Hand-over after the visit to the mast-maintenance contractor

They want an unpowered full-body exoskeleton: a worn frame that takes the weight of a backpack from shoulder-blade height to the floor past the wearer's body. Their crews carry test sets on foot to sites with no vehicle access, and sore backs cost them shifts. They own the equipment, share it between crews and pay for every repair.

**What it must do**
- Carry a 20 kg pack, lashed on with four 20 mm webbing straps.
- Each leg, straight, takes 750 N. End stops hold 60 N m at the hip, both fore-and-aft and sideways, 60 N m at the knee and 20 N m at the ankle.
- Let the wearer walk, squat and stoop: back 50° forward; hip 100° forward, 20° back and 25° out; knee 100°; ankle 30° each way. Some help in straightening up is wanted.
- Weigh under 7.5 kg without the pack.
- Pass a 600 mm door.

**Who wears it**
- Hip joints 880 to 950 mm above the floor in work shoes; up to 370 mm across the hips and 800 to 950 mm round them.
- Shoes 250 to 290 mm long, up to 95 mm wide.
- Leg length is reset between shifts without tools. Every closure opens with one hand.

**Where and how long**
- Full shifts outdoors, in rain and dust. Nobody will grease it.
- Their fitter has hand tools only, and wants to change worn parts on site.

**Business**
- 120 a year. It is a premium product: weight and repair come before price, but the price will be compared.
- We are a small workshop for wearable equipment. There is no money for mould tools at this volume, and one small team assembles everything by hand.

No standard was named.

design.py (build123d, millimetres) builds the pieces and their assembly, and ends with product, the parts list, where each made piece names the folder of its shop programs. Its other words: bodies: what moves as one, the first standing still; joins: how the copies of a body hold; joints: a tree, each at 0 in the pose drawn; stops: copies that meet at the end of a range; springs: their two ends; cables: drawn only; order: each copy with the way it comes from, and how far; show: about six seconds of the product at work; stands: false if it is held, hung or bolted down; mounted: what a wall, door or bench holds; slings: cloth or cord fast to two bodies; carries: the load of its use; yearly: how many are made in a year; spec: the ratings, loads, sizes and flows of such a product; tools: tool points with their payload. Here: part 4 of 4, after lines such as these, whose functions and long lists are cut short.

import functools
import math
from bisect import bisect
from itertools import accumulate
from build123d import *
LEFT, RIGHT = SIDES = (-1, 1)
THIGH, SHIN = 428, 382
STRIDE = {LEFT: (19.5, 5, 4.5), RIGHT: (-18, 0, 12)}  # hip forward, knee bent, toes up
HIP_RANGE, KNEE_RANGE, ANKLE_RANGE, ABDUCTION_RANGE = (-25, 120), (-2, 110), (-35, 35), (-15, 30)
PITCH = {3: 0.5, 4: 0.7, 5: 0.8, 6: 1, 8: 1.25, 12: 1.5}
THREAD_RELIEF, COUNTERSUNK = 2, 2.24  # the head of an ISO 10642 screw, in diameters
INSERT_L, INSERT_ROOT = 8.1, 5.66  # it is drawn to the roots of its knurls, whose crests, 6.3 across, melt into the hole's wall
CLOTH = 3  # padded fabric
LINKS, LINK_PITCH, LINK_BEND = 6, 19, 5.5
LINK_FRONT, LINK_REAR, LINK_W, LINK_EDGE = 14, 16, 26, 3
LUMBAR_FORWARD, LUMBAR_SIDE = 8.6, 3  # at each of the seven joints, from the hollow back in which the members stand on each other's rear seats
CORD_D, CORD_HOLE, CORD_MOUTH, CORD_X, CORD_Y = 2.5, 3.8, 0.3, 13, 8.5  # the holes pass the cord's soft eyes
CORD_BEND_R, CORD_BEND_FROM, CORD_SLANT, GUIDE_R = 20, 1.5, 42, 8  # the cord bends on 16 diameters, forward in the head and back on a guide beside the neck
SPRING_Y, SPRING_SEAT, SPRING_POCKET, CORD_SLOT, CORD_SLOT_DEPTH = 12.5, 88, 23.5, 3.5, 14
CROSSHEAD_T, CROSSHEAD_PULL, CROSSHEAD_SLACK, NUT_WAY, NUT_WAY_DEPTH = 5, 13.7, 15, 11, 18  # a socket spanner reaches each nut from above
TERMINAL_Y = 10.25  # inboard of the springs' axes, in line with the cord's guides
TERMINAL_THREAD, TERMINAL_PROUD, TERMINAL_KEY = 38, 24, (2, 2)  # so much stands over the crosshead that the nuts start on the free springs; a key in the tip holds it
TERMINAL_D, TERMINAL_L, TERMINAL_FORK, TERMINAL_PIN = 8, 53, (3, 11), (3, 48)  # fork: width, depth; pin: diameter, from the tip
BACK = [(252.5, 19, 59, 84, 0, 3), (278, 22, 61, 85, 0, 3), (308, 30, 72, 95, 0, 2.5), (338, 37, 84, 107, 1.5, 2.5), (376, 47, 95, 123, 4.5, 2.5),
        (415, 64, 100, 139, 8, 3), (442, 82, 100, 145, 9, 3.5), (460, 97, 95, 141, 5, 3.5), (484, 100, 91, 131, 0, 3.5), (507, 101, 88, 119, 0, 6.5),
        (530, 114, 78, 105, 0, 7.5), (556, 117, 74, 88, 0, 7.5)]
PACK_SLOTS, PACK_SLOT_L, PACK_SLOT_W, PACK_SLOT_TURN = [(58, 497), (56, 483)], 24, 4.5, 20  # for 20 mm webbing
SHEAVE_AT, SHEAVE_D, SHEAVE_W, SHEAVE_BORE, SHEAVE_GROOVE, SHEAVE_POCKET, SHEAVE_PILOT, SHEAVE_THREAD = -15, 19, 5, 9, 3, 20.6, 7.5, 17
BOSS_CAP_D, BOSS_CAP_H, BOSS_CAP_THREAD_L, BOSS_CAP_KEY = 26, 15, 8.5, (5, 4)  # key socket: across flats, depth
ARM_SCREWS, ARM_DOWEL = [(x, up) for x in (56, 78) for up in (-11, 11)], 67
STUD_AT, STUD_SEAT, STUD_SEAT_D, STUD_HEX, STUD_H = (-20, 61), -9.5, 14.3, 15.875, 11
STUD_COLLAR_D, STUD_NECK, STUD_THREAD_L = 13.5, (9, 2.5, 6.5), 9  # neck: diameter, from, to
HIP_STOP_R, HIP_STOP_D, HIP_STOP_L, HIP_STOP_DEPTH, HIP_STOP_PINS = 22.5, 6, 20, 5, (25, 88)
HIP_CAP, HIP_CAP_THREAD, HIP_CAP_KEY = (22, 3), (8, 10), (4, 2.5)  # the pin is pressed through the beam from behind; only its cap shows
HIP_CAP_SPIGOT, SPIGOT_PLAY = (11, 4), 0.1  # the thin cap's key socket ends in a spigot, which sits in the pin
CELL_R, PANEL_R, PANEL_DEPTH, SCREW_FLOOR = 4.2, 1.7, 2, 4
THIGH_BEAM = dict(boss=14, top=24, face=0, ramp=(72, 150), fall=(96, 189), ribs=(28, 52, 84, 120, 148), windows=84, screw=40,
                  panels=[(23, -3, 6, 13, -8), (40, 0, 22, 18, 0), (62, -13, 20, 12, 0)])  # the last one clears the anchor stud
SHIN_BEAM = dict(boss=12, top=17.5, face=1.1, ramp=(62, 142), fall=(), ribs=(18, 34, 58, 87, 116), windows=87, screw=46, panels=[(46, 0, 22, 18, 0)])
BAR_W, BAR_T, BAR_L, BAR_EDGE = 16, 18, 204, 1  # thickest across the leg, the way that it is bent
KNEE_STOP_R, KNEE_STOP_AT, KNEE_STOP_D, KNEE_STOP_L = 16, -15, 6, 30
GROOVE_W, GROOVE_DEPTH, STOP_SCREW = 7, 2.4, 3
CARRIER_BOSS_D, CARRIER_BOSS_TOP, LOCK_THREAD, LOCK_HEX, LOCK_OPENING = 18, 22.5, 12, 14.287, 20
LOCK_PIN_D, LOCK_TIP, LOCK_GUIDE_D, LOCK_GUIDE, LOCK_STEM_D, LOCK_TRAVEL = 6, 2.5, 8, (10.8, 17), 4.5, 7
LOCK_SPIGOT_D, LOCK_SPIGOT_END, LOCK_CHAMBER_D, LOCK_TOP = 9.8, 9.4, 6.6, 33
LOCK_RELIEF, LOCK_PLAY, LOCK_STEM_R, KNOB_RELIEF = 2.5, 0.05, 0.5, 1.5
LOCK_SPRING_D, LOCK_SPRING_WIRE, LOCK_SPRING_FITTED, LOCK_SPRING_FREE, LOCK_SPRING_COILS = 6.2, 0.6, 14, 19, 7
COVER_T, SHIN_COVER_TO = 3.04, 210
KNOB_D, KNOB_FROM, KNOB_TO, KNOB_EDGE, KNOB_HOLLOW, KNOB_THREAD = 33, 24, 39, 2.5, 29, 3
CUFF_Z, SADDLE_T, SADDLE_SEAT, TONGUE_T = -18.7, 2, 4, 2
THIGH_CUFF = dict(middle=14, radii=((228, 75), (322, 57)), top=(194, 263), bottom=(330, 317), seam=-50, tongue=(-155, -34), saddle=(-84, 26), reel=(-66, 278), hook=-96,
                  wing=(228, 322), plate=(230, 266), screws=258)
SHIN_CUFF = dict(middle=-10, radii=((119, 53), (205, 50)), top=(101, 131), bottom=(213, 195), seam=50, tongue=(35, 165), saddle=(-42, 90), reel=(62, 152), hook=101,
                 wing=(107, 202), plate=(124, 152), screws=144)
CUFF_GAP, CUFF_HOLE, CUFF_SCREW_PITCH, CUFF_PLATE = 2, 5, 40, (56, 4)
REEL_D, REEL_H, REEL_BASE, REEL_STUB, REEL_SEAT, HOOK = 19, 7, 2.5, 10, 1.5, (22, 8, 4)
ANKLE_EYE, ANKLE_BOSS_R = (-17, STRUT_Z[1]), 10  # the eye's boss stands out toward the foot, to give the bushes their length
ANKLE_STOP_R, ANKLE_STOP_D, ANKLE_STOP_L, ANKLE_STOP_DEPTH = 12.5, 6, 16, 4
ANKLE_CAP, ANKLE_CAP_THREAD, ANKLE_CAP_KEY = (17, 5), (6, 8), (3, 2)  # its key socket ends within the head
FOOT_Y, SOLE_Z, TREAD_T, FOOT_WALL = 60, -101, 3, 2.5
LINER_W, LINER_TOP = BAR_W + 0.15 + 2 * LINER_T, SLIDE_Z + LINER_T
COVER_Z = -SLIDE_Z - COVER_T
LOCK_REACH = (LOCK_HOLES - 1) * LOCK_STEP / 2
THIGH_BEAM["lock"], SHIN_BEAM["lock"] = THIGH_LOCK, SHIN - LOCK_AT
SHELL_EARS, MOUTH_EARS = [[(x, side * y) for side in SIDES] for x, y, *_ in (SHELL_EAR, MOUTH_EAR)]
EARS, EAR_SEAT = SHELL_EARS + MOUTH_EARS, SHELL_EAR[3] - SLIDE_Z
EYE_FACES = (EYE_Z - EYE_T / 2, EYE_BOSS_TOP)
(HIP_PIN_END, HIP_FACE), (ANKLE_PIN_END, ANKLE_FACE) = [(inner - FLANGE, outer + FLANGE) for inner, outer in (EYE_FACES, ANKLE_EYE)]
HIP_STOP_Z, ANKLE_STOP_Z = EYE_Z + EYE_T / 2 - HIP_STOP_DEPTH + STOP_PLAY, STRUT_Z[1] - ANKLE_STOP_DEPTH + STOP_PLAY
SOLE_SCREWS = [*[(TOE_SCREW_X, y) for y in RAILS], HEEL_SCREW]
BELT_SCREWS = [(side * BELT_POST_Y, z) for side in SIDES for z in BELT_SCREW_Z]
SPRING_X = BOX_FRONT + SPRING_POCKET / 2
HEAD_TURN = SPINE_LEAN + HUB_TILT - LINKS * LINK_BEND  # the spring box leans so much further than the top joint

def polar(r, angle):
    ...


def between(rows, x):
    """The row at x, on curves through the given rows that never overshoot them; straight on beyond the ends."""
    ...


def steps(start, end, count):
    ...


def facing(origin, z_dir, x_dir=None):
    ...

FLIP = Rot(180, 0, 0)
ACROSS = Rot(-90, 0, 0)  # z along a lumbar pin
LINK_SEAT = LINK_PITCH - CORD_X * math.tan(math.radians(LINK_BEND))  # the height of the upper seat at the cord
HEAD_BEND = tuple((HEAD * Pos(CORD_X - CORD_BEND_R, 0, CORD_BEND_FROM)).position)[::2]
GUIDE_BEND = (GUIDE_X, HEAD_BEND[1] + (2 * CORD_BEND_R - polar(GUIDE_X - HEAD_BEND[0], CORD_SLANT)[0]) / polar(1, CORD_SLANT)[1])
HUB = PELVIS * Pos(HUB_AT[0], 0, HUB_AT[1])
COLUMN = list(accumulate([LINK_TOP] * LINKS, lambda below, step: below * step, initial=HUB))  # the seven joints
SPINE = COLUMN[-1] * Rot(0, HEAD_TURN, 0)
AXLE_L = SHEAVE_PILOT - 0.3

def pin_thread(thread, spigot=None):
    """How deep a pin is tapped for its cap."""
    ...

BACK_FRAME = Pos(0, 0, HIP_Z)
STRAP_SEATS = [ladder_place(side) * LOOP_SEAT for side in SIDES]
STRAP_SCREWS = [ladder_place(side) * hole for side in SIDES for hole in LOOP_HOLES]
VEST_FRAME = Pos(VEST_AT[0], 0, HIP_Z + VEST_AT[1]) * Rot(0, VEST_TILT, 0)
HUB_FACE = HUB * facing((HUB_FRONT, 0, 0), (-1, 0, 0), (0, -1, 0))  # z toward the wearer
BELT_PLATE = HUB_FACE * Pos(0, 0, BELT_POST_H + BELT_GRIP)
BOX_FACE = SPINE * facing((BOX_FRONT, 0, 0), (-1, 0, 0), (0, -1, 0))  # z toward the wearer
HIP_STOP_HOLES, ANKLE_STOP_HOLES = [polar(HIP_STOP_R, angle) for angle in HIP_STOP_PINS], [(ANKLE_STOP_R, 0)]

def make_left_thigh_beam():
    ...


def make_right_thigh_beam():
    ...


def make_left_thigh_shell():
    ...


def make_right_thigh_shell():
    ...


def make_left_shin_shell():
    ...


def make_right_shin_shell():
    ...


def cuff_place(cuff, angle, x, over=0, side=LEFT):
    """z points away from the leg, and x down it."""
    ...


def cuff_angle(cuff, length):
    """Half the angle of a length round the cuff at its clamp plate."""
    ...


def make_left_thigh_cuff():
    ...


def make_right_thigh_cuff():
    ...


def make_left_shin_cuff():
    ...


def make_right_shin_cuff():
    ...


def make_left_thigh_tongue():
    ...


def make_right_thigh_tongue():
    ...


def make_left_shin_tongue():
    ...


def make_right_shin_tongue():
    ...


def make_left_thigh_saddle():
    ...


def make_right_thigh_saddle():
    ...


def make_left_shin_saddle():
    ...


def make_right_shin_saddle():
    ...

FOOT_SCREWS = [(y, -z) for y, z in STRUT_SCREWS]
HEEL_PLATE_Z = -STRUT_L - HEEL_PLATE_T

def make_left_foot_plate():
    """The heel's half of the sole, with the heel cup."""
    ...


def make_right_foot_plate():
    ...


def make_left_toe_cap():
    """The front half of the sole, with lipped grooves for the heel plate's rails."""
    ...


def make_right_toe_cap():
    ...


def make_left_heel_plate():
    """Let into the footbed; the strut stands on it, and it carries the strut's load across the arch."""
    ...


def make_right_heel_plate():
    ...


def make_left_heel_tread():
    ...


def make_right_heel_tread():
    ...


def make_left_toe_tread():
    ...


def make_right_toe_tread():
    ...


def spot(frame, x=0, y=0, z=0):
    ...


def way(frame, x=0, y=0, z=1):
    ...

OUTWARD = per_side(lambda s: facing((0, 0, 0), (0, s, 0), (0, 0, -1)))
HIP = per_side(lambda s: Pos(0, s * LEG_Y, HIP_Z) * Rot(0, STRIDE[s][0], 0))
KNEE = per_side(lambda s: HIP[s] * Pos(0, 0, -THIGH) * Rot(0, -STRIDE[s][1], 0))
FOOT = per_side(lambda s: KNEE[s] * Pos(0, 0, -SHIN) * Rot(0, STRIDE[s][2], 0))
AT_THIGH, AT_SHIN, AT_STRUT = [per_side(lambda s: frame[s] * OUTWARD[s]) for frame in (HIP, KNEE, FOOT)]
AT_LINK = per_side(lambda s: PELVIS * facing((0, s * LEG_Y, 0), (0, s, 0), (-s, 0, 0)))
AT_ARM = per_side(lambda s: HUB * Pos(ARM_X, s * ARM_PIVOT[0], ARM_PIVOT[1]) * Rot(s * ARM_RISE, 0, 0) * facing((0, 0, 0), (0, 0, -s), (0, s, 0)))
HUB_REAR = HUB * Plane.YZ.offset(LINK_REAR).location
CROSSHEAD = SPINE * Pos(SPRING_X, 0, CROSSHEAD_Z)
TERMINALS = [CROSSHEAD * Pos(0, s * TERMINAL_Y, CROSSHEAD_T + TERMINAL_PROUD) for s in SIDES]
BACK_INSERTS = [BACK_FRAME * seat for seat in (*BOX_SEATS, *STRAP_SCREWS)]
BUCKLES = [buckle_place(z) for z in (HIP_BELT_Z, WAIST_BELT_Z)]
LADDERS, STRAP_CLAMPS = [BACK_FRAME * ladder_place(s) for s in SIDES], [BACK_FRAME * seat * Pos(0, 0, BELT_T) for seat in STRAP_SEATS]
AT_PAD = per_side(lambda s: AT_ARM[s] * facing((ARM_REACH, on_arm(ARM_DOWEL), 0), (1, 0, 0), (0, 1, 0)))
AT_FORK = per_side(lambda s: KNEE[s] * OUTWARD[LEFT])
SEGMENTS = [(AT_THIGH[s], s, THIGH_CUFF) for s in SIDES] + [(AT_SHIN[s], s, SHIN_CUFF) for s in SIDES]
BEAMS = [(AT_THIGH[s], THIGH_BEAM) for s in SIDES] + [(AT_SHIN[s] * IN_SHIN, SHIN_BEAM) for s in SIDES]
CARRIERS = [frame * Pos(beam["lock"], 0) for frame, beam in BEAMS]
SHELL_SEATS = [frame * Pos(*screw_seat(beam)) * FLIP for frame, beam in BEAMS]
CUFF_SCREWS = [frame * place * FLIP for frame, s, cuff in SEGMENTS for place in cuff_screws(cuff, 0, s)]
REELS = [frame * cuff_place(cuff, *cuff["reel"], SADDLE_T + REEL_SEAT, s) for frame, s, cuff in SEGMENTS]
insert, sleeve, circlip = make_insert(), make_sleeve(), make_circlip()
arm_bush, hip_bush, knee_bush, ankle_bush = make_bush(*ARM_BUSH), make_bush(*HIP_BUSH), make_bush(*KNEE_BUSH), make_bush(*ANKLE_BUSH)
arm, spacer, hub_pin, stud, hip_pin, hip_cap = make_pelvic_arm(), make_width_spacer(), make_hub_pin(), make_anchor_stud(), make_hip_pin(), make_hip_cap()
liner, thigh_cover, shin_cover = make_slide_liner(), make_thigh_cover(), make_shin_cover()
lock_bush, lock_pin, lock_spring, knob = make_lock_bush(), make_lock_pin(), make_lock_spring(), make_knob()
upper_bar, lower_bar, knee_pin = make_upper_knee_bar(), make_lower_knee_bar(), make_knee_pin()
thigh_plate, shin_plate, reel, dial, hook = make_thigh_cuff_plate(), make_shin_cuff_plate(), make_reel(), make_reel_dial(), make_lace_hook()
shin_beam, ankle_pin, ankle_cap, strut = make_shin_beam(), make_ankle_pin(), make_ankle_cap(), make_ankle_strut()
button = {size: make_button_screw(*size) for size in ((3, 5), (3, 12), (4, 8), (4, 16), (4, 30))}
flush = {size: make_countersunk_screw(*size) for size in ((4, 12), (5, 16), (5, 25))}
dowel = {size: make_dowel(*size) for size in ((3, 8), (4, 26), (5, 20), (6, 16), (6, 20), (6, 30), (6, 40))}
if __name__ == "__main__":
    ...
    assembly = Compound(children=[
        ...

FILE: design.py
        *[AT_LINK[s] * facing((0, 0, z), (0, 0, face)) * hip_bush for s in SIDES for z, face in zip(EYE_FACES, SIDES)],  # Hip bush
        *[AT_THIGH[s] * hip_pin for s in SIDES],  # Hip pin
        *[AT_THIGH[s] * Pos(0, 0, HIP_PIN_END) * FLIP * hip_cap for s in SIDES],  # Hip cap
        AT_THIGH[LEFT] * make_left_thigh_beam(),  # Left thigh beam-1
        AT_THIGH[RIGHT] * make_right_thigh_beam(),  # Right thigh beam-1
        *[AT_THIGH[s] * Pos(x, -s * y, HIP_STOP_Z) * dowel[HIP_STOP_D, HIP_STOP_L] for s in SIDES for x, y in HIP_STOP_HOLES],  # Hip stop pin
        *[frame * shin_beam for frame, _ in BEAMS[2:]],  # Shin beam
        AT_THIGH[LEFT] * make_left_thigh_shell(),  # Left thigh shell-1
        AT_THIGH[RIGHT] * make_right_thigh_shell(),  # Right thigh shell-1
        AT_SHIN[LEFT] * make_left_shin_shell(),  # Left shin shell-1
        AT_SHIN[RIGHT] * make_right_shin_shell(),  # Right shin shell-1
        *[place * Pos(0, 0, SCREW_FLOOR) * flush[4, 12] for place in SHELL_SEATS],  # Pivot screw
        *[place * insert for place in SHELL_SEATS],  # Pivot insert
        *[place * liner for place in CARRIERS],  # Slide liner
        *[place * Pos(0, 0, COVER_Z + COVER_T / 2) * thigh_cover for place in CARRIERS[:2]],  # Thigh cover
        *[place * Pos(0, 0, COVER_Z + COVER_T / 2) * turn * shin_cover for place, turn in zip(CARRIERS[2:], (FLIP, Pos()))],  # Shin cover
        *[place * Pos(*at, EAR_SEAT) * FLIP * insert for place in CARRIERS for at in SHELL_EARS],  # Carrier insert
        *[place * Pos(*at, COVER_Z - SADDLE_SEAT) * FLIP * sleeve for place in CARRIERS for at in EARS],  # Carrier sleeve
        *[place * Pos(*at, COVER_Z - SADDLE_SEAT) * FLIP * button[4, 16] for place in CARRIERS for at in EARS],  # Carrier screw
        *[place * Pos(0, 0, COVER_Z) * FLIP * button[3, 5] for place in CARRIERS],  # Stop screw
        *[place * lock_bush for place in CARRIERS],  # Lock bush
        *[place * lock_pin for place in CARRIERS],  # Lock pin
        *[place * Pos(0, 0, LOCK_GUIDE[1]) * lock_spring for place in CARRIERS],  # Lock spring
        *[place * knob for place in CARRIERS],  # Knob
        *[HIP[s] * Pos(0, 0, -THIGH) * OUTWARD[LEFT] * upper_bar for s in SIDES],  # Upper knee bar
        *[AT_THIGH[s] * facing((THIGH, 0, face * BAR_T / 2), (0, 0, face)) * knee_bush for s in SIDES for face in SIDES],  # Knee bush
        *[AT_FORK[s] * lower_bar for s in SIDES],  # Lower knee bar
        *[AT_FORK[s] * knee_pin for s in SIDES],  # Knee pin
        *[AT_FORK[s] * Pos(*polar(KNEE_STOP_R, KNEE_STOP_AT), -KNEE_STOP_L / 2) * dowel[KNEE_STOP_D, KNEE_STOP_L] for s in SIDES],  # Knee stop pin
        AT_THIGH[LEFT] * make_left_thigh_saddle(),  # Left thigh saddle-1
        AT_THIGH[RIGHT] * make_right_thigh_saddle(),  # Right thigh saddle-1
        AT_SHIN[LEFT] * make_left_shin_saddle(),  # Left shin saddle-1
        AT_SHIN[RIGHT] * make_right_shin_saddle(),  # Right shin saddle-1
        AT_THIGH[LEFT] * make_left_thigh_cuff(),  # Left thigh cuff-1
        AT_THIGH[RIGHT] * make_right_thigh_cuff(),  # Right thigh cuff-1
        AT_SHIN[LEFT] * make_left_shin_cuff(),  # Left shin cuff-1
        AT_SHIN[RIGHT] * make_right_shin_cuff(),  # Right shin cuff-1
        AT_THIGH[LEFT] * make_left_thigh_tongue(),  # Left thigh tongue-1
        AT_THIGH[RIGHT] * make_right_thigh_tongue(),  # Right thigh tongue-1
        AT_SHIN[LEFT] * make_left_shin_tongue(),  # Left shin tongue-1
        AT_SHIN[RIGHT] * make_right_shin_tongue(),  # Right shin tongue-1
        *[AT_THIGH[s] * Pos(0, -s * THIGH_CUFF["middle"]) * thigh_plate for s in SIDES],  # Thigh cuff plate
        *[AT_SHIN[s] * Pos(0, -s * SHIN_CUFF["middle"]) * shin_plate for s in SIDES],  # Shin cuff plate
        *[place * insert for place in CUFF_SCREWS],  # Cuff insert
        *[place * Pos(0, 0, CLOTH + CUFF_PLATE[1]) * flush[4, 12] for place in CUFF_SCREWS],  # Cuff screw
        *[place * reel for place in REELS],  # Lace reel
        *[place * dial for place in REELS],  # Reel dial
        *[frame * cuff_place(cuff, cuff["hook"], cuff["reel"][1], 0, s) * hook for frame, s, cuff in SEGMENTS],  # Lace hook
        *[frame * Pos(*ANKLE_STOP_HOLES[0], ANKLE_STOP_Z) * dowel[ANKLE_STOP_D, ANKLE_STOP_L] for frame, _ in BEAMS[2:]],  # Ankle stop pin
        *[frame * ankle_pin for frame, _ in BEAMS[2:]],  # Ankle pin
        *[frame * Pos(0, 0, ANKLE_PIN_END) * FLIP * ankle_cap for frame, _ in BEAMS[2:]],  # Ankle cap
        *[AT_STRUT[s] * strut for s in SIDES],  # Ankle strut
        *[AT_STRUT[s] * facing((0, 0, z), (0, 0, face)) * ankle_bush for s in SIDES for z, face in zip(ANKLE_EYE, SIDES)],  # Ankle bush
        FOOT[LEFT] * make_left_foot_plate(),  # Left foot plate-1
        FOOT[RIGHT] * make_right_foot_plate(),  # Right foot plate-1
        FOOT[LEFT] * make_left_toe_cap(),  # Left toe cap-1
        FOOT[RIGHT] * make_right_toe_cap(),  # Right toe cap-1
        FOOT[LEFT] * make_left_heel_plate(),  # Left heel plate-1
        FOOT[RIGHT] * make_right_heel_plate(),  # Right heel plate-1
        *[FOOT[s] * Pos(x, -s * y, HEEL_PLATE_Z) * FLIP * flush[5, 16] for s in SIDES for x, y in FOOT_SCREWS],  # Heel screw
        *[FOOT[s] * Pos(x, -s * y, SOLE_Z) * FLIP * button[4, 8] for s in SIDES for x, y in SOLE_SCREWS],  # Sole screw
        FOOT[LEFT] * make_left_heel_tread(),  # Left heel tread-1
        FOOT[RIGHT] * make_right_heel_tread(),  # Right heel tread-1
        FOOT[LEFT] * make_left_toe_tread(),  # Left toe tread-1
        FOOT[RIGHT] * make_right_toe_tread(),  # Right toe tread-1
    ])


# ---------------------------------------------------------------- the product

def made(material, finish, *names, **more):
    return {name: {"folder": name.lower().replace(" ", "_"), "material": material, "finish": finish, **more} for name in names}


def bought(what, *names, **more):
    return {name: {"bought": what, **more} for name in names}


def handed(*names):
    return [f"{hand} {name}" for name in names for hand in ("Left", "Right")]


def some(name, count, n=1):
    """The n-th set of so many copies."""
    return [f"{name}-{(n - 1) * count + k + 1}" for k in range(count)]


def thread(male, size, start, end):
    return {"male": male, "d": size, "pitch": PITCH[size], "from": list(start), "to": list(end)}


def put(what, frame, direction=(0, 0, 1), travel=30):
    return {"put": [what] if isinstance(what, str) else what, "from": way(frame, *direction), "travel": travel}


def group(name, first, *then):
    return {"group": name, "steps": [{"put": [first]}, *then]}


def joint(name, kind, on, moves, frame, axis, span, **more):
    return {"name": name, "type": kind, "on": on, "moves": moves, "at": spot(frame), "axis": axis, "range": span, **more}


RED, PALE, SILVER, BLACK = "#861a22 paint", "#d4d6d8 anodised aluminium", "#b9bcc0 paint", "#262626"
BRIGHT, DYED = "polished anodised aluminium", "#861a22 anodised aluminium"
STRONG, PLAIN, STAINLESS, HARD = "aluminium 7075-T6", "aluminium 6061-T6", "stainless steel 303", "stainless steel 420"
INWARD = (0, 0, -1)
IN_PIN = lambda end, screw, spigot=None: [thread(False, screw[0], (0, 0, end + (spigot[1] + 2 * SPIGOT_PLAY if spigot else 0)), (0, 0, end + pin_thread(screw, spigot)))]
ON_CAP = lambda size, length, under=0: [thread(True, size, (0, 0, -under - THREAD_RELIEF), (0, 0, -under - length))]
IN_BEAM = lambda beam: [thread(False, LOCK_THREAD, (beam["lock"], 0, CARRIER_BOSS_TOP), (beam["lock"], 0, LINER_TOP))]
LINED = dict(material="mild steel strip with sintered bronze and PTFE lining", finish="tin-plated steel")
PIECES = {
    **made("PA12", RED, "Back plate", *handed("thigh shell", "shin shell")),
    **made("PA12", SILVER, *handed("foot plate", "toe cap")),
    **made("PA12", BLACK + " plastic", *handed("thigh saddle", "shin saddle")),
    **made("PA12", "#d8d8d4 plastic", "Thigh cuff plate", "Shin cuff plate"),
    **made("fabric", BLACK + " fabric", *handed("vest panel", "thigh cuff", "shin cuff", "thigh tongue", "shin tongue"), "Vest back", "Vest yoke", "Hip belt", "Waist belt", "Buckle pad"),
    **made("fabric", "#77787a fabric", *handed("strap", "webbing"), "Strap loop"),
    **made("foam", "#a9adb4 foam", "Lumbar pad", "Sacrum pad", "Strap pad"),
    **made("rubber NBR", "#b4b6b8 rubber", *handed("heel tread", "toe tread")),
    **made("acetal (POM)", "white plastic", "Slide liner"),
    **made("phosphor bronze", "bronze", "Sheave"),
    **made(STRONG, PALE, "Lumbar link", "Spine bar", "Upper knee bar", "Lower knee bar", "Thigh cover", "Shin cover"),
    **made(STRONG, BRIGHT, "Pelvic arm"),
    **made(PLAIN, PALE, "Width spacer"),
    **made(STRONG, BRIGHT, "Left hip link", threads=[thread(False, 6, (*STUD_AT, STUD_SEAT), (*STUD_AT, STUD_SEAT - 10))]),
    **made(STRONG, BRIGHT, "Right hip link", threads=[thread(False, 6, (-STUD_AT[0], STUD_AT[1], STUD_SEAT), (-STUD_AT[0], STUD_AT[1], STUD_SEAT - 10))]),
    **made(STRONG, DYED, *handed("thigh beam"), threads=IN_BEAM(THIGH_BEAM)),
    **made(STRONG, DYED, "Shin beam", threads=IN_BEAM(SHIN_BEAM)),
    **made(STRONG, RED, "Ankle strut"),
    **made(PLAIN, PALE, "Hub", threads=[thread(False, 6, (LINK_REAR - SHEAVE_PILOT, 0, SHEAVE_AT), (LINK_REAR - SHEAVE_THREAD, 0, SHEAVE_AT))]),
    **made(PLAIN, PALE, "Crosshead", "Spring cover", "Vest clamp", "Strap clamp", "Belt plate"),
    **made(STRONG, SILVER, *handed("heel plate")),
    **made(PLAIN, "polished aluminium", "Knob", threads=[thread(False, KNOB_THREAD, (0, 0, LOCK_TOP), (0, 0, KNOB_TO))]),
    **made(STAINLESS, "polished stainless steel", "Boss cap", threads=[thread(True, 6, (0, 0, -AXLE_L - THREAD_RELIEF), (0, 0, -AXLE_L - BOSS_CAP_THREAD_L))]),
    **made(STAINLESS, "stainless steel", "Spring seat"),
    **made(STAINLESS, "stainless steel", "Cord terminal", threads=[thread(True, 4, (0, 0, 0), (0, 0, KNOB_RELIEF - TERMINAL_THREAD))]),
    **made(HARD, "stainless steel", "Hub pin", "Knee pin"),
    **made(STAINLESS, "polished stainless steel", "Anchor stud", threads=[thread(True, 6, (0, 0, -2), (0, 0, -STUD_THREAD_L))]),
    **made(HARD, "stainless steel", "Hip pin", threads=IN_PIN(HIP_PIN_END, HIP_CAP_THREAD, HIP_CAP_SPIGOT)),
    **made(STAINLESS, "polished stainless steel", "Hip cap", threads=ON_CAP(*HIP_CAP_THREAD, HIP_CAP_SPIGOT[1])),
    **made(HARD, "stainless steel", "Ankle pin", threads=IN_PIN(ANKLE_PIN_END, ANKLE_CAP_THREAD)),
    **made(STAINLESS, "polished stainless steel", "Ankle cap", threads=ON_CAP(*ANKLE_CAP_THREAD)),
    **made(STAINLESS, "stainless steel", "Lock bush", threads=[thread(True, LOCK_THREAD, (0, 0, CARRIER_BOSS_TOP - LOCK_RELIEF), (0, 0, LINER_TOP + 0.4))]),
    **made(HARD, "stainless steel", "Lock pin", threads=[thread(True, KNOB_THREAD, (0, 0, LOCK_TOP + KNOB_RELIEF), (0, 0, KNOB_TO))]),
    **made("spring steel", "zinc steel", "Cord spring"),
    **made("stainless steel 304", "stainless steel", "Lock spring"),
    **bought("ISO7380 M3x5", "Stop screw"), **bought("ISO7380 M3x12", "Vest screw"), **bought("ISO7380 M4x8", "Sole screw"),
    **bought("ISO7380 M4x16", "Carrier screw", "Belt screw"), **bought("ISO7380 M4x30", "Spine screw"),
    **bought("ISO10642 M4x12", "Cuff screw", "Pivot screw", "Strap screw"), **bought("ISO10642 M5x16", "Heel screw"), **bought("ISO10642 M5x25", "Arm screw"),
    **bought("ISO10511 M4", "Cord nut"), **bought("ISO2338 3x8", "Terminal pin"), **bought("ISO2338 4x26", "Lumbar pin"), **bought("ISO2338 5x20", "Arm dowel"),
    **bought("knurled heat-set insert M4 x 8.1, 6.3 over the knurls, for a 5.6 hole", "Back insert", "Pivot insert", "Carrier insert", "Cuff insert", material="brass C360", finish="brass", grams=0.9,
             threads=[thread(False, 4, (0, 0, 0), (0, 0, -INSERT_L))]),
    **bought("headed compression limiter for M4, 4.5 x 6.5 x 4, head 9", "Carrier sleeve", material="free-cutting steel 11SMnPb30", finish="zinc steel", grams=0.8),
    **bought("hardened dowel pin ISO 8734 C1, 6 m6 x 16", "Ankle stop pin", material=HARD, finish="stainless steel", grams=3.5),
    **bought("hardened dowel pin ISO 8734 C1, 6 m6 x 20", "Hip stop pin", material=HARD, finish="stainless steel", grams=4.4),
    **bought("hardened dowel pin ISO 8734 C1, 6 m6 x 30", "Knee stop pin", material=HARD, finish="stainless steel", grams=6.6),
    **bought("hardened dowel pin ISO 8734 C1, 6 m6 x 40", "Arm stop pin", material=HARD, finish="stainless steel", grams=8.8),
    **bought("shaft circlip DIN 471 12 x 1, groove 11.5 x 1.1", "Hub pin circlip", material="spring steel", finish="blackened spring steel", grams=0.5, flexible=True),
    **bought("flanged composite bush 12 x 14 x 12, flange 20", "Arm bush", **LINED, grams=4.9),
    **bought("flanged composite bush 16 x 18 x 12, flange 24", "Hip bush", **LINED, grams=6.3),
    **bought("flanged composite bush 15 x 17 x 9, flange 23", "Knee bush", **LINED, grams=4.8),
    **bought("flanged composite bush 10 x 12 x 9, flange 18", "Ankle bush", **LINED, grams=3.4),
    **bought("spherical plain bearing GE 4 C, 4 x 12 x 5", "Swivel ring", material="bearing steel", finish="steel", grams=2),
    **bought("spherical plain bearing GE 4 C, 4 x 12 x 5", "Swivel ball", material="bearing steel", finish="chrome", grams=1),
    **bought("dial lace reel 19 mm, ratcheting, pull to release", "Lace reel", "Reel dial", material="PC", finish="#8a8d92 plastic", grams=2),
    **bought("sew-on open lace hook 22 mm", "Lace hook", material="PA6", finish="#8a8d92 plastic", grams=1),
    **bought("dual-adjust side-release buckle for 38 mm webbing", "Buckle socket", "Buckle plug", material="acetal (POM)", finish="black plastic", grams=6),
    **bought("ladder lock buckle for 25 mm webbing", "Ladder lock", material="acetal (POM)", finish="black plastic", grams=3),
}

BELTS = ["Hip belt-1", "Waist belt-1"]
BODIES = {"pelvis": ["Hub-1"], "sheave": ["Sheave-1"]}
JOINS = [["Sacrum pad-1", "Belt plate-1", "glue"], *[[pin, fork, "press"] for pin, fork in zip(some("Terminal pin", 2), some("Cord terminal", 2))],
         *[[seat, "Back plate-1", "press"] for seat in some("Back insert", len(BACK_INSERTS))],  # all inserts are pressed in hot
         *[[pin, "Hub-1", "press"] for pin in some("Arm stop pin", 2) + some("Hub pin", 2)], *[["Vest back-1", other, "sew"] for other in ("Vest yoke-1", *BELTS)],
         *[[f"Buckle {half}-{n}", belt_copy, "linked"] for n, belt_copy in enumerate(BELTS, 1) for half in ("socket", "plug")], *[[pad, belt_copy, "sew"] for pad, belt_copy in zip(some("Buckle pad", 2), BELTS)]]
JOINTS = [joint("sheave", "hinge", "pelvis", "sheave", HUB_REAR * Pos(0, SHEAVE_AT), way(HUB_REAR), None)]
STOPS, SPRINGS, ORDER = [], [], []
for n, hand in enumerate(("Left", "Right"), 1):
    JOINS += [[f"{hand} vest panel-1", other, "sew"] for other in ("Vest back-1", "Vest yoke-1", *BELTS, f"{hand} webbing-1")]
    JOINS += [[f"{hand} strap-1", f"{hand} webbing-1", "sew"], [f"Strap loop-{n}", f"Ladder lock-{n}", "sew"], [f"Strap pad-{n}", f"Strap clamp-{n}", "glue"]]

# Lumbar column: each member hangs on a spherical bearing in the fork below, and the cord draws its flat rear seat onto that fork's.
# Bearing and seat carry the pack like a tripod: the column cannot fold back, and leans only under 11 N m or more, or once it is bent forward
MEMBERS = ["Hub-1", *some("Lumbar link", LINKS), "Spine bar-1"]
SPINAL = ["pelvis", *[f"lumbar link {k}" for k in range(1, LINKS + 1)], "back"]
COLUMN_STEPS = []
for k, frame in enumerate(COLUMN, 1):
    below, above, pads = MEMBERS[k - 1], MEMBERS[k], some("Lumbar pad", 2, k)
    BODIES[SPINAL[k - 1]] += [f"Lumbar pin-{k}", f"Swivel ball-{k}"]
    BODIES[SPINAL[k]] = [above, f"Swivel ring-{k}", *pads]
    JOINS += [[f"Lumbar pin-{k}", below, "press"], [f"Swivel ring-{k}", above, "press"], *[[pad, above, "glue"] for pad in pads]]
    JOINTS.append(joint(f"lumbar {k}", "ball", SPINAL[k - 1], SPINAL[k], frame, [0, -1, 0], {"turn": [0, LUMBAR_FORWARD], "tilt": [-LUMBAR_SIDE, LUMBAR_SIDE], "lean": [-LUMBAR_SIDE, LUMBAR_SIDE]},
                        after={f"lumbar {k}.turn": LUMBAR_FORWARD / 2}, holds_by=[below, above]))
    STOPS += [{"joint": f"lumbar {k}.turn", "at": end, "between": [above, below]} for end in (0, LUMBAR_FORWARD)]
    ORDER.append(group(f"member {k}", above, put([f"Swivel ring-{k}", f"Swivel ball-{k}"], frame * ACROSS)))
    COLUMN_STEPS += [put(f"@member {k}", frame), put(f"Lumbar pin-{k}", frame * ACROSS, travel=40)]
VEST_COPIES = ["Vest back-1", "Vest yoke-1", "Waist belt-1", "Buckle socket-2", "Buckle plug-2", "Buckle pad-2", *handed("vest panel-1", "strap-1", "webbing-1")]
BODIES["back"] += ["Back plate-1", "Spring cover-1", "Vest clamp-1", *VEST_COPIES, *some("Back insert", len(BACK_INSERTS)), *some("Strap screw", len(STRAP_SCREWS)),
                   *[c for name in ("Cord spring", "Spring seat", "Spine screw", "Vest screw", "Ladder lock", "Strap loop", "Strap clamp", "Strap pad") for c in some(name, 2)]]
BODIES["crosshead"] = ["Crosshead-1", *[c for name in ("Cord terminal", "Terminal pin", "Cord nut") for c in some(name, 2)]]  # the cord's pull keeps the nuts on the crosshead
JOINTS.append(joint("cord", "slide", "back", "crosshead", CROSSHEAD, way(SPINE, *INWARD), [-CROSSHEAD_SLACK, CROSSHEAD_PULL], holds_by="load"))  # the cord holds it, and draws it by the sum of the seven bends
STOPS += [{"joint": "cord", "at": end, "between": ["Crosshead-1", "Spine bar-1"]} for end in (-CROSSHEAD_SLACK, CROSSHEAD_PULL)]
SPRINGS += [{"copy": f"Cord spring-{n}", "from": ["back", spot(SPINE, SPRING_X, s * SPRING_Y, SPRING_SEAT)], "to": ["crosshead", spot(CROSSHEAD, 0, s * SPRING_Y)]} for n, s in enumerate(SIDES, 1)]


def cord_run(side):
    """One run of the lumbar cord, from the sheave up to its terminal."""
    y, end_y = side * CORD_Y, side * TERMINAL_Y
    bend = lambda centre, radius, angles, y: [["back", spot(SPINE, centre[0] + x, y, centre[1] + z)] for x, z in (polar(radius, angle) for angle in steps(*angles, 2))]
    links = [[body, spot(frame, CORD_X, y, z)] for body, frame in zip(SPINAL[1:], COLUMN[:-1]) for z in (CORD_D, LINK_SEAT - CORD_D)]
    return [["pelvis", spot(HUB, CORD_X, side * CORD_Y * math.sqrt(0.5), SHEAVE_AT - CORD_Y * math.sqrt(0.5))], ["pelvis", spot(HUB, CORD_X, y, SHEAVE_AT)], ["pelvis", spot(HUB, CORD_X, y, -CORD_D)], *links,
            *bend(HEAD_BEND, CORD_BEND_R, (HEAD_TURN, CORD_SLANT), y), *bend(GUIDE_BEND, -CORD_BEND_R, (CORD_SLANT, 0), end_y), ["back", spot(SPINE, SPRING_X, end_y, SPRING_SEAT)],
            ["crosshead", spot(TERMINALS[side > 0], z=-TERMINAL_PIN[1] - TERMINAL_PIN[0] / 2)]]


def along(points):
    """Cable points, each with the way that the cable runs there."""
    heading = lambda k: list((Vector(points[min(k + 1, len(points) - 1)][1]) - Vector(points[max(k - 1, 0)][1])).normalized())
    return [[body, at, heading(k)] for k, (body, at) in enumerate(points)]

# No electrics: the only runs are the four cuff laces and the lumbar cord. This is a braid of creep-free UHMWPE that breaks at 5 kN and carries 1 kN;
# it slides on anodised aluminium without wearing it, and its spliced eyes are drawn through the column with a wire and pinned in the terminals
CABLES = [{"d": CORD_D, "finish": "#d8d8d4 plastic", "through": along([*cord_run(LEFT)[::-1], ["pelvis", spot(HUB, CORD_X, 0, SHEAVE_AT - CORD_Y)], *cord_run(RIGHT)])}]
SLIDE_STOP = LOCK_REACH + (GROOVE_W - STOP_SCREW) / 2
LEG_STEPS = []
for n, (s, hand) in enumerate(zip(SIDES, ("Left", "Right")), 1):
    leg, (hip_angle, knee_angle, ankle_angle) = hand.lower(), STRIDE[s]
    one = lambda *names: [f"{name}-{n}" for name in names]
    two = lambda *names: [c for name in names for c in some(name, 2, n)]
    own = lambda name: f"{hand} {name}-1"
    arm, upper, lower, strut, shin_beam = one("Pelvic arm", "Upper knee bar", "Lower knee bar", "Ankle strut", "Shin beam")
    hip_pins, knee_pins, ankle_pins = one("Hip pin") + two("Hip stop pin"), one("Knee pin", "Knee stop pin"), one("Ankle pin", "Ankle stop pin")
    arm_screws, heel_screws, sole_screws = [some(name, len(places), n) for name, places in (("Arm screw", ARM_SCREWS), ("Heel screw", FOOT_SCREWS), ("Sole screw", SOLE_SCREWS))]
    BODIES[f"{leg} hip"] = [arm, own("hip link"), *one("Width spacer", "Arm dowel", "Anchor stud"), *two("Arm bush", "Hip bush"), *arm_screws]
    BODIES[f"{leg} thigh"] = [own("thigh beam"), *hip_pins, *one("Hip cap")]
    BODIES[f"{leg} upper bar"] = [upper, *two("Knee bush")]
    BODIES[f"{leg} lower bar"] = [lower, *knee_pins]
    BODIES[f"{leg} shin"] = [shin_beam, *ankle_pins, *one("Ankle cap")]
    BODIES[f"{leg} foot"] = [strut, *map(own, ("foot plate", "toe cap", "heel tread", "toe tread", "heel plate")), *two("Ankle bush"), *heel_screws, *sole_screws]
    for pressed, seat in ((two("Arm bush"), arm), (two("Hip bush"), own("hip link")), (hip_pins, own("thigh beam")), (two("Knee bush"), upper), (knee_pins, lower), (ankle_pins, shin_beam), (two("Ankle bush"), strut)):
        JOINS += [[copy, seat, "press"] for copy in pressed]
    JOINS += [[own(layer), own(on), "glue"] for layer, on in (("heel plate", "foot plate"), ("heel tread", "foot plate"), ("toe tread", "toe cap"))]
    for name, on, moves, frame, axis, span, now, stops in (
            ("abduction", "pelvis", "hip", AT_ARM[s], way(HUB, s, 0, 0), ABDUCTION_RANGE, 0, [[arm, *one("Arm stop pin")]] * 2),
            ("hip", f"{leg} hip", "thigh", HIP[s], [0, 1, 0], HIP_RANGE, hip_angle, [[pin, own("hip link")] for pin in two("Hip stop pin")[::-1]]),
            ("knee", f"{leg} upper bar", "lower bar", KNEE[s], [0, -1, 0], KNEE_RANGE, knee_angle, [[upper, *one("Knee stop pin")]] * 2),
            ("ankle", f"{leg} shin", "foot", FOOT[s], [0, 1, 0], ANKLE_RANGE, ankle_angle, [[strut, *one("Ankle stop pin")]] * 2)):
        JOINTS.append(joint(f"{leg} {name}", "hinge", on, f"{leg} {moves}", frame, axis, [end - now for end in span], holds_by="load"))  # free: the wearer's leg moves and holds it
        STOPS += [{"joint": f"{leg} {name}", "at": end - now, "between": pair} for end, pair in zip(span, stops)]

    # The two telescopes of the leg
    fitting = []
    for m, part, bar, beam, pins, on, moves in ((n, "thigh", upper, own("thigh beam"), hip_pins, "thigh", "upper bar"), (n + 2, "shin", lower, shin_beam, ankle_pins, "lower bar", "shin")):
        name, place, (frame, _, cuff) = f"{leg} {part}", CARRIERS[m - 1], SEGMENTS[m - 1]
        shell, saddle, cloth, tongue, cover, plate = own(f"{part} shell"), own(f"{part} saddle"), own(f"{part} cuff"), own(f"{part} tongue"), *one(f"{part.title()} cover", f"{part.title()} cuff plate")
        liner, stop, bush, pin, spring, knob, reel, dial, hook, shell_screw = [f"{kind}-{m}" for kind in ("Slide liner", "Stop screw", "Lock bush", "Lock pin", "Lock spring", "Knob", "Lace reel", "Reel dial", "Lace hook", "Pivot screw")]
        screws, sleeves, plate_screws, plate_inserts = some("Carrier screw", 4, m), some("Carrier sleeve", 4, m), some("Cuff screw", 2, m), some("Cuff insert", 2, m)
        inserts = [f"Pivot insert-{m}", *some("Carrier insert", 2, m)]
        BODIES[name] += [shell, saddle, cloth, tongue, cover, plate, liner, stop, bush, spring, reel, hook, shell_screw, *screws, *sleeves, *inserts, *plate_screws, *plate_inserts]
        BODIES[f"{name} lock"], BODIES[f"{name} dial"] = [pin, knob], [dial]
        JOINS += [*[[seat, shell, "press"] for seat in inserts], *[[seat, saddle, "press"] for seat in plate_inserts], [reel, saddle, "glue"], [hook, cloth, "sew"], [tongue, cloth, "sew"]]
        JOINTS += [joint(f"{name} lock", "slide", name, f"{name} lock", place, way(place), [0, LOCK_TRAVEL]),
                   joint(f"{name} lace", "hinge", name, f"{name} dial", REELS[m - 1], way(REELS[m - 1]), None, holds_by=[dial, reel]),
                   joint(f"{name} length", "slide", f"{leg} {on}", f"{leg} {moves}", place, way(frame, 1, 0, 0), [-SLIDE_STOP, SLIDE_STOP], after={f"{name} lock": LOCK_TRAVEL}, holds_by=[pin, bar])]
        STOPS += [{"joint": f"{name} lock", "at": 0, "between": [knob, bush]}, {"joint": f"{name} lock", "at": LOCK_TRAVEL, "between": [pin, bush]},
                  *[{"joint": f"{name} length", "at": end * SLIDE_STOP, "between": [stop, bar]} for end in SIDES]]
        SPRINGS.append({"copy": spring, "from": [name, spot(place, z=LOCK_GUIDE[1] + LOCK_SPRING_FITTED)], "to": [f"{name} lock", spot(place, z=LOCK_GUIDE[1])]})
        angle, x = cuff["reel"]
        rim = [angle + math.copysign(degrees, cuff["hook"] - angle) for degrees in (cuff_angle(cuff, REEL_D), abs(cuff["hook"] - angle) - cuff_angle(cuff, HOOK[1]))]
        CABLES += [{"d": 0.8, "finish": "black plastic", "through": along([[name, spot(frame * cuff_place(cuff, a, x + lane * wide, over, s))]
                                                                           for a, wide, over in ((rim[0], 3, SADDLE_T + REEL_SEAT + 1.5), (sum(rim) / 2, 5, SADDLE_T + 2), (rim[1], 7, SADDLE_T))])} for lane in SIDES]
        seats = CUFF_SCREWS[2 * m - 2:2 * m]
        ORDER += [group(f"{name} saddle", saddle, *[put(copy, seat) for copy, seat in zip(plate_inserts, seats)], put([reel, dial], REELS[m - 1])),
                  group(f"{name} lock", bush, put(spring, place, INWARD), put(pin, place, INWARD, 45), put(knob, place)),
                  group(f"{name} cuff", cloth, put(tongue, frame * cuff_place(cuff, cuff["hook"], x, 0, s), INWARD, 20), put(hook, frame * cuff_place(cuff, cuff["hook"], x, 0, s))),
                  group(f"{name} beam", beam, put(pins[0], place, travel=45), put(pins[1:], place, INWARD)),  # on the press, before it goes into the shell
                  group(name, shell, put(inserts, place, INWARD), put(f"@{name} beam", place, INWARD, 45), put(shell_screw, place, INWARD), put(liner, place, INWARD), put(cover, place, INWARD),
                        put(f"@{name} saddle", place, INWARD), put(sleeves, place, INWARD), put(screws, place, INWARD))]
        fitting += [put(f"@{name}", place, (-1, 0, 0), 140), put(stop, place, INWARD), put(f"@{name} lock", place, travel=40),
                    put(f"@{name} cuff", place, (-1, 0, 0) if part == "thigh" else (1, 0, 0), 130), put(plate, place, INWARD, 20), *[put(copy, seat, travel=20) for copy, seat in zip(plate_screws, seats)]]
    faces = lambda copies, frame: [put(copy, frame, (0, 0, face)) for copy, face in zip(copies, SIDES)]
    ORDER += [group(f"{leg} strut", strut, *faces(two("Ankle bush"), AT_STRUT[s])),
              group(f"{leg} foot", own("foot plate"), put(own("heel plate"), FOOT[s], travel=90), put(f"@{leg} strut", FOOT[s]), put(own("toe cap"), FOOT[s], (-1, 0, 0), 115),
                    *[put(layer, FOOT[s], (0, 0, -1)) for layer in (heel_screws + sole_screws, [own("heel tread"), own("toe tread")])]),
              group(f"{leg} leg", upper, *faces(two("Knee bush"), AT_THIGH[s]), put(lower, AT_SHIN[s], (1, 0, 0), 60), put(knee_pins, AT_FORK[s], travel=40),
                    *fitting, put(f"@{leg} foot", AT_SHIN[s], INWARD, 40), put(one("Ankle cap"), AT_SHIN[s], INWARD)),
              group(f"{leg} hip", own("hip link"), *faces(two("Hip bush"), AT_LINK[s]), put(one("Anchor stud"), AT_LINK[s]),
                    *[put(layer, AT_PAD[s], INWARD) for layer in (one("Arm dowel"), one("Width spacer"), arm, arm_screws)], *faces(two("Arm bush"), AT_ARM[s] * Rot(-90, 0, 0)))]
    LEG_STEPS += [put(f"@{leg} leg", AT_THIGH[s], travel=40), put(one("Hip cap"), AT_THIGH[s], INWARD)]

ORDER += [
    group("back plate", "Back plate-1", *[put(copy, seat, travel=15) for copy, seat in zip(some("Back insert", len(BACK_INSERTS)), BACK_INSERTS)]),
    *[group(f"terminal {n}", f"Cord terminal-{n}", put(f"Terminal pin-{n}", SPINE * ACROSS)) for n in (1, 2)],  # through the eyes of the cord, once this is threaded through column and spring seats
    group("crosshead", "Crosshead-1", put("@terminal 1", SPINE, INWARD, 40), put("@terminal 2", SPINE, INWARD, 40), put(some("Cord spring", 2), SPINE, INWARD, 50),
          put(some("Spring seat", 2), SPINE, INWARD)),
    group("vest", "Vest back-1", *[put(panel, VEST_FRAME, (-1, 0, 0)) for panel in handed("vest panel-1")],
          *[step for n, belt_copy in enumerate(BELTS, 1) for step in (put([f"Buckle socket-{n}", f"Buckle plug-{n}"], VEST_FRAME, (1, 0, 0)), {"put": [belt_copy], "in_place": "threaded"})],
          *[put(pad, place, INWARD) for pad, place in zip(some("Buckle pad", 2), BUCKLES)],
          put("Vest yoke-1", VEST_FRAME), *[put(copy, VEST_FRAME, (0, s, 0)) for copy, s in zip(handed("webbing-1"), SIDES)],
          put(some("Ladder lock", 2), LADDERS[0]), *[{"put": copies, "in_place": "threaded"} for copies in (some("Strap loop", 2), handed("strap-1"))]),
    {"put": ["Hub-1"]}, put(some("Arm stop pin", 2), HUB_REAR, travel=45),
    *[put(f"@{leg} hip", AT_ARM[s], (1, 0, 0), 50) for leg, s in zip(("left", "right"), SIDES)], put(some("Hub pin", 2), HUB_REAR, travel=50), put(some("Hub pin circlip", 2), HUB_FACE, travel=10),
    *COLUMN_STEPS, *[put(pad, COLUMN[k // 2], (-1, 0, 0)) for k, pad in enumerate(some("Lumbar pad", 2 * len(COLUMN)))],
    put("Sheave-1", HUB_REAR), put("Boss cap-1", HUB_REAR),  # the sheave goes in with the middle of the cord round it
    put("@crosshead", BOX_FACE), put(some("Cord nut", 2), SPINE, travel=35),  # the springs go in at their free length, and the nuts draw them down
    put("Spring cover-1", BOX_FACE), put("@back plate", BACK_FRAME, (1, 0, 0.2), 60), put(some("Spine screw", 2), BOX_FACE),
    *LEG_STEPS, put("@vest", BOX_FACE, travel=60), put("Vest clamp-1", BOX_FACE), put(some("Vest screw", 2), BOX_FACE),
    put("Belt plate-1", BELT_PLATE), put(some("Belt screw", len(BELT_SCREWS)), BELT_PLATE), put("Sacrum pad-1", BELT_PLATE),
    *[put(some(name, count), STRAP_SEATS[0], travel=15) for name, count in (("Strap clamp", 2), ("Strap screw", len(STRAP_SCREWS)), ("Strap pad", 2))],
]


def pose(left, right, bends=(0,) * len(COLUMN), spread=0):
    """Each leg's hip, knee and ankle angles from standing straight; bends: the back's, at each lumbar joint."""
    legs = {f"{leg} {name}": angle - now for leg, s, angles in (("left", LEFT, left), ("right", RIGHT, right)) for name, angle, now in zip(("hip", "knee", "ankle"), angles, STRIDE[s])}
    return {**legs, "left abduction": spread, "right abduction": spread, "cord": round(CORD_X * math.radians(sum(bends)), 1), **{f"lumbar {k}.turn": bend for k, bend in enumerate(bends, 1)}}


PAYLOAD, LEG_LOAD, STOP_LOADS = 20, 750, {"knee": 60, "hip": 60, "abduction": 60, "ankle": 20}  # kg, N along a straight leg, and N m on the stops of either leg
PASSING, SWINGING, SQUATTING, STOOP = (14, 36, 20), (28, 62, 8), (65, 85, 20), (8, 3, 1, 0.5, 0.5, 0.5, 0.5)
product = {
    "name": "Passive full-body exoskeleton",
    "yearly": 120,
    "pieces": PIECES,
    "bodies": BODIES,
    "joins": JOINS,
    "joints": [{key: value for key, value in entry.items() if value is not None} for entry in JOINTS],
    "stops": STOPS,
    "springs": SPRINGS,
    "slings": [[panel, "back", "pelvis"] for panel in ("Vest back-1", *handed("vest panel-1"))],  # the vest folds between its belts as the column bends
    "cables": CABLES,
    "order": ORDER,
    "show": [{"move": pose(PASSING, SWINGING), "seconds": 0.7}, {"move": pose(STRIDE[RIGHT], STRIDE[LEFT]), "seconds": 0.7},
             {"move": pose(SWINGING, PASSING), "seconds": 0.7}, {"move": pose(STRIDE[LEFT], STRIDE[RIGHT]), "seconds": 0.7},
             {"move": pose(SQUATTING, SQUATTING, STOOP, 14), "seconds": 1.6}, {"move": pose(STRIDE[LEFT], STRIDE[RIGHT]), "seconds": 1.6}],
    "stands": False,
    "mounted": ["Sacrum pad-1"],  # it is worn: the hip belt draws this pad onto the pelvis; straps, cuffs and soles hold it too
    "carries": [{"on": ["Back plate-1"], "newtons": 10 * PAYLOAD}],
    "tools": [{"on": "Back plate-1", "at": spot(BACK_FRAME, between(BACK, PACK_SLOTS[0][1])[3], 0, PACK_SLOTS[0][1]), "payload_kg": PAYLOAD}],
    "spec": {"grams": 5600,
             "loads": [{"joint": f"left {name}", "newton_metres": load} for name, load in STOP_LOADS.items()]
             + [{"joint": f"left {part} length", "newtons": LEG_LOAD} for part in ("thigh", "shin")]},
}
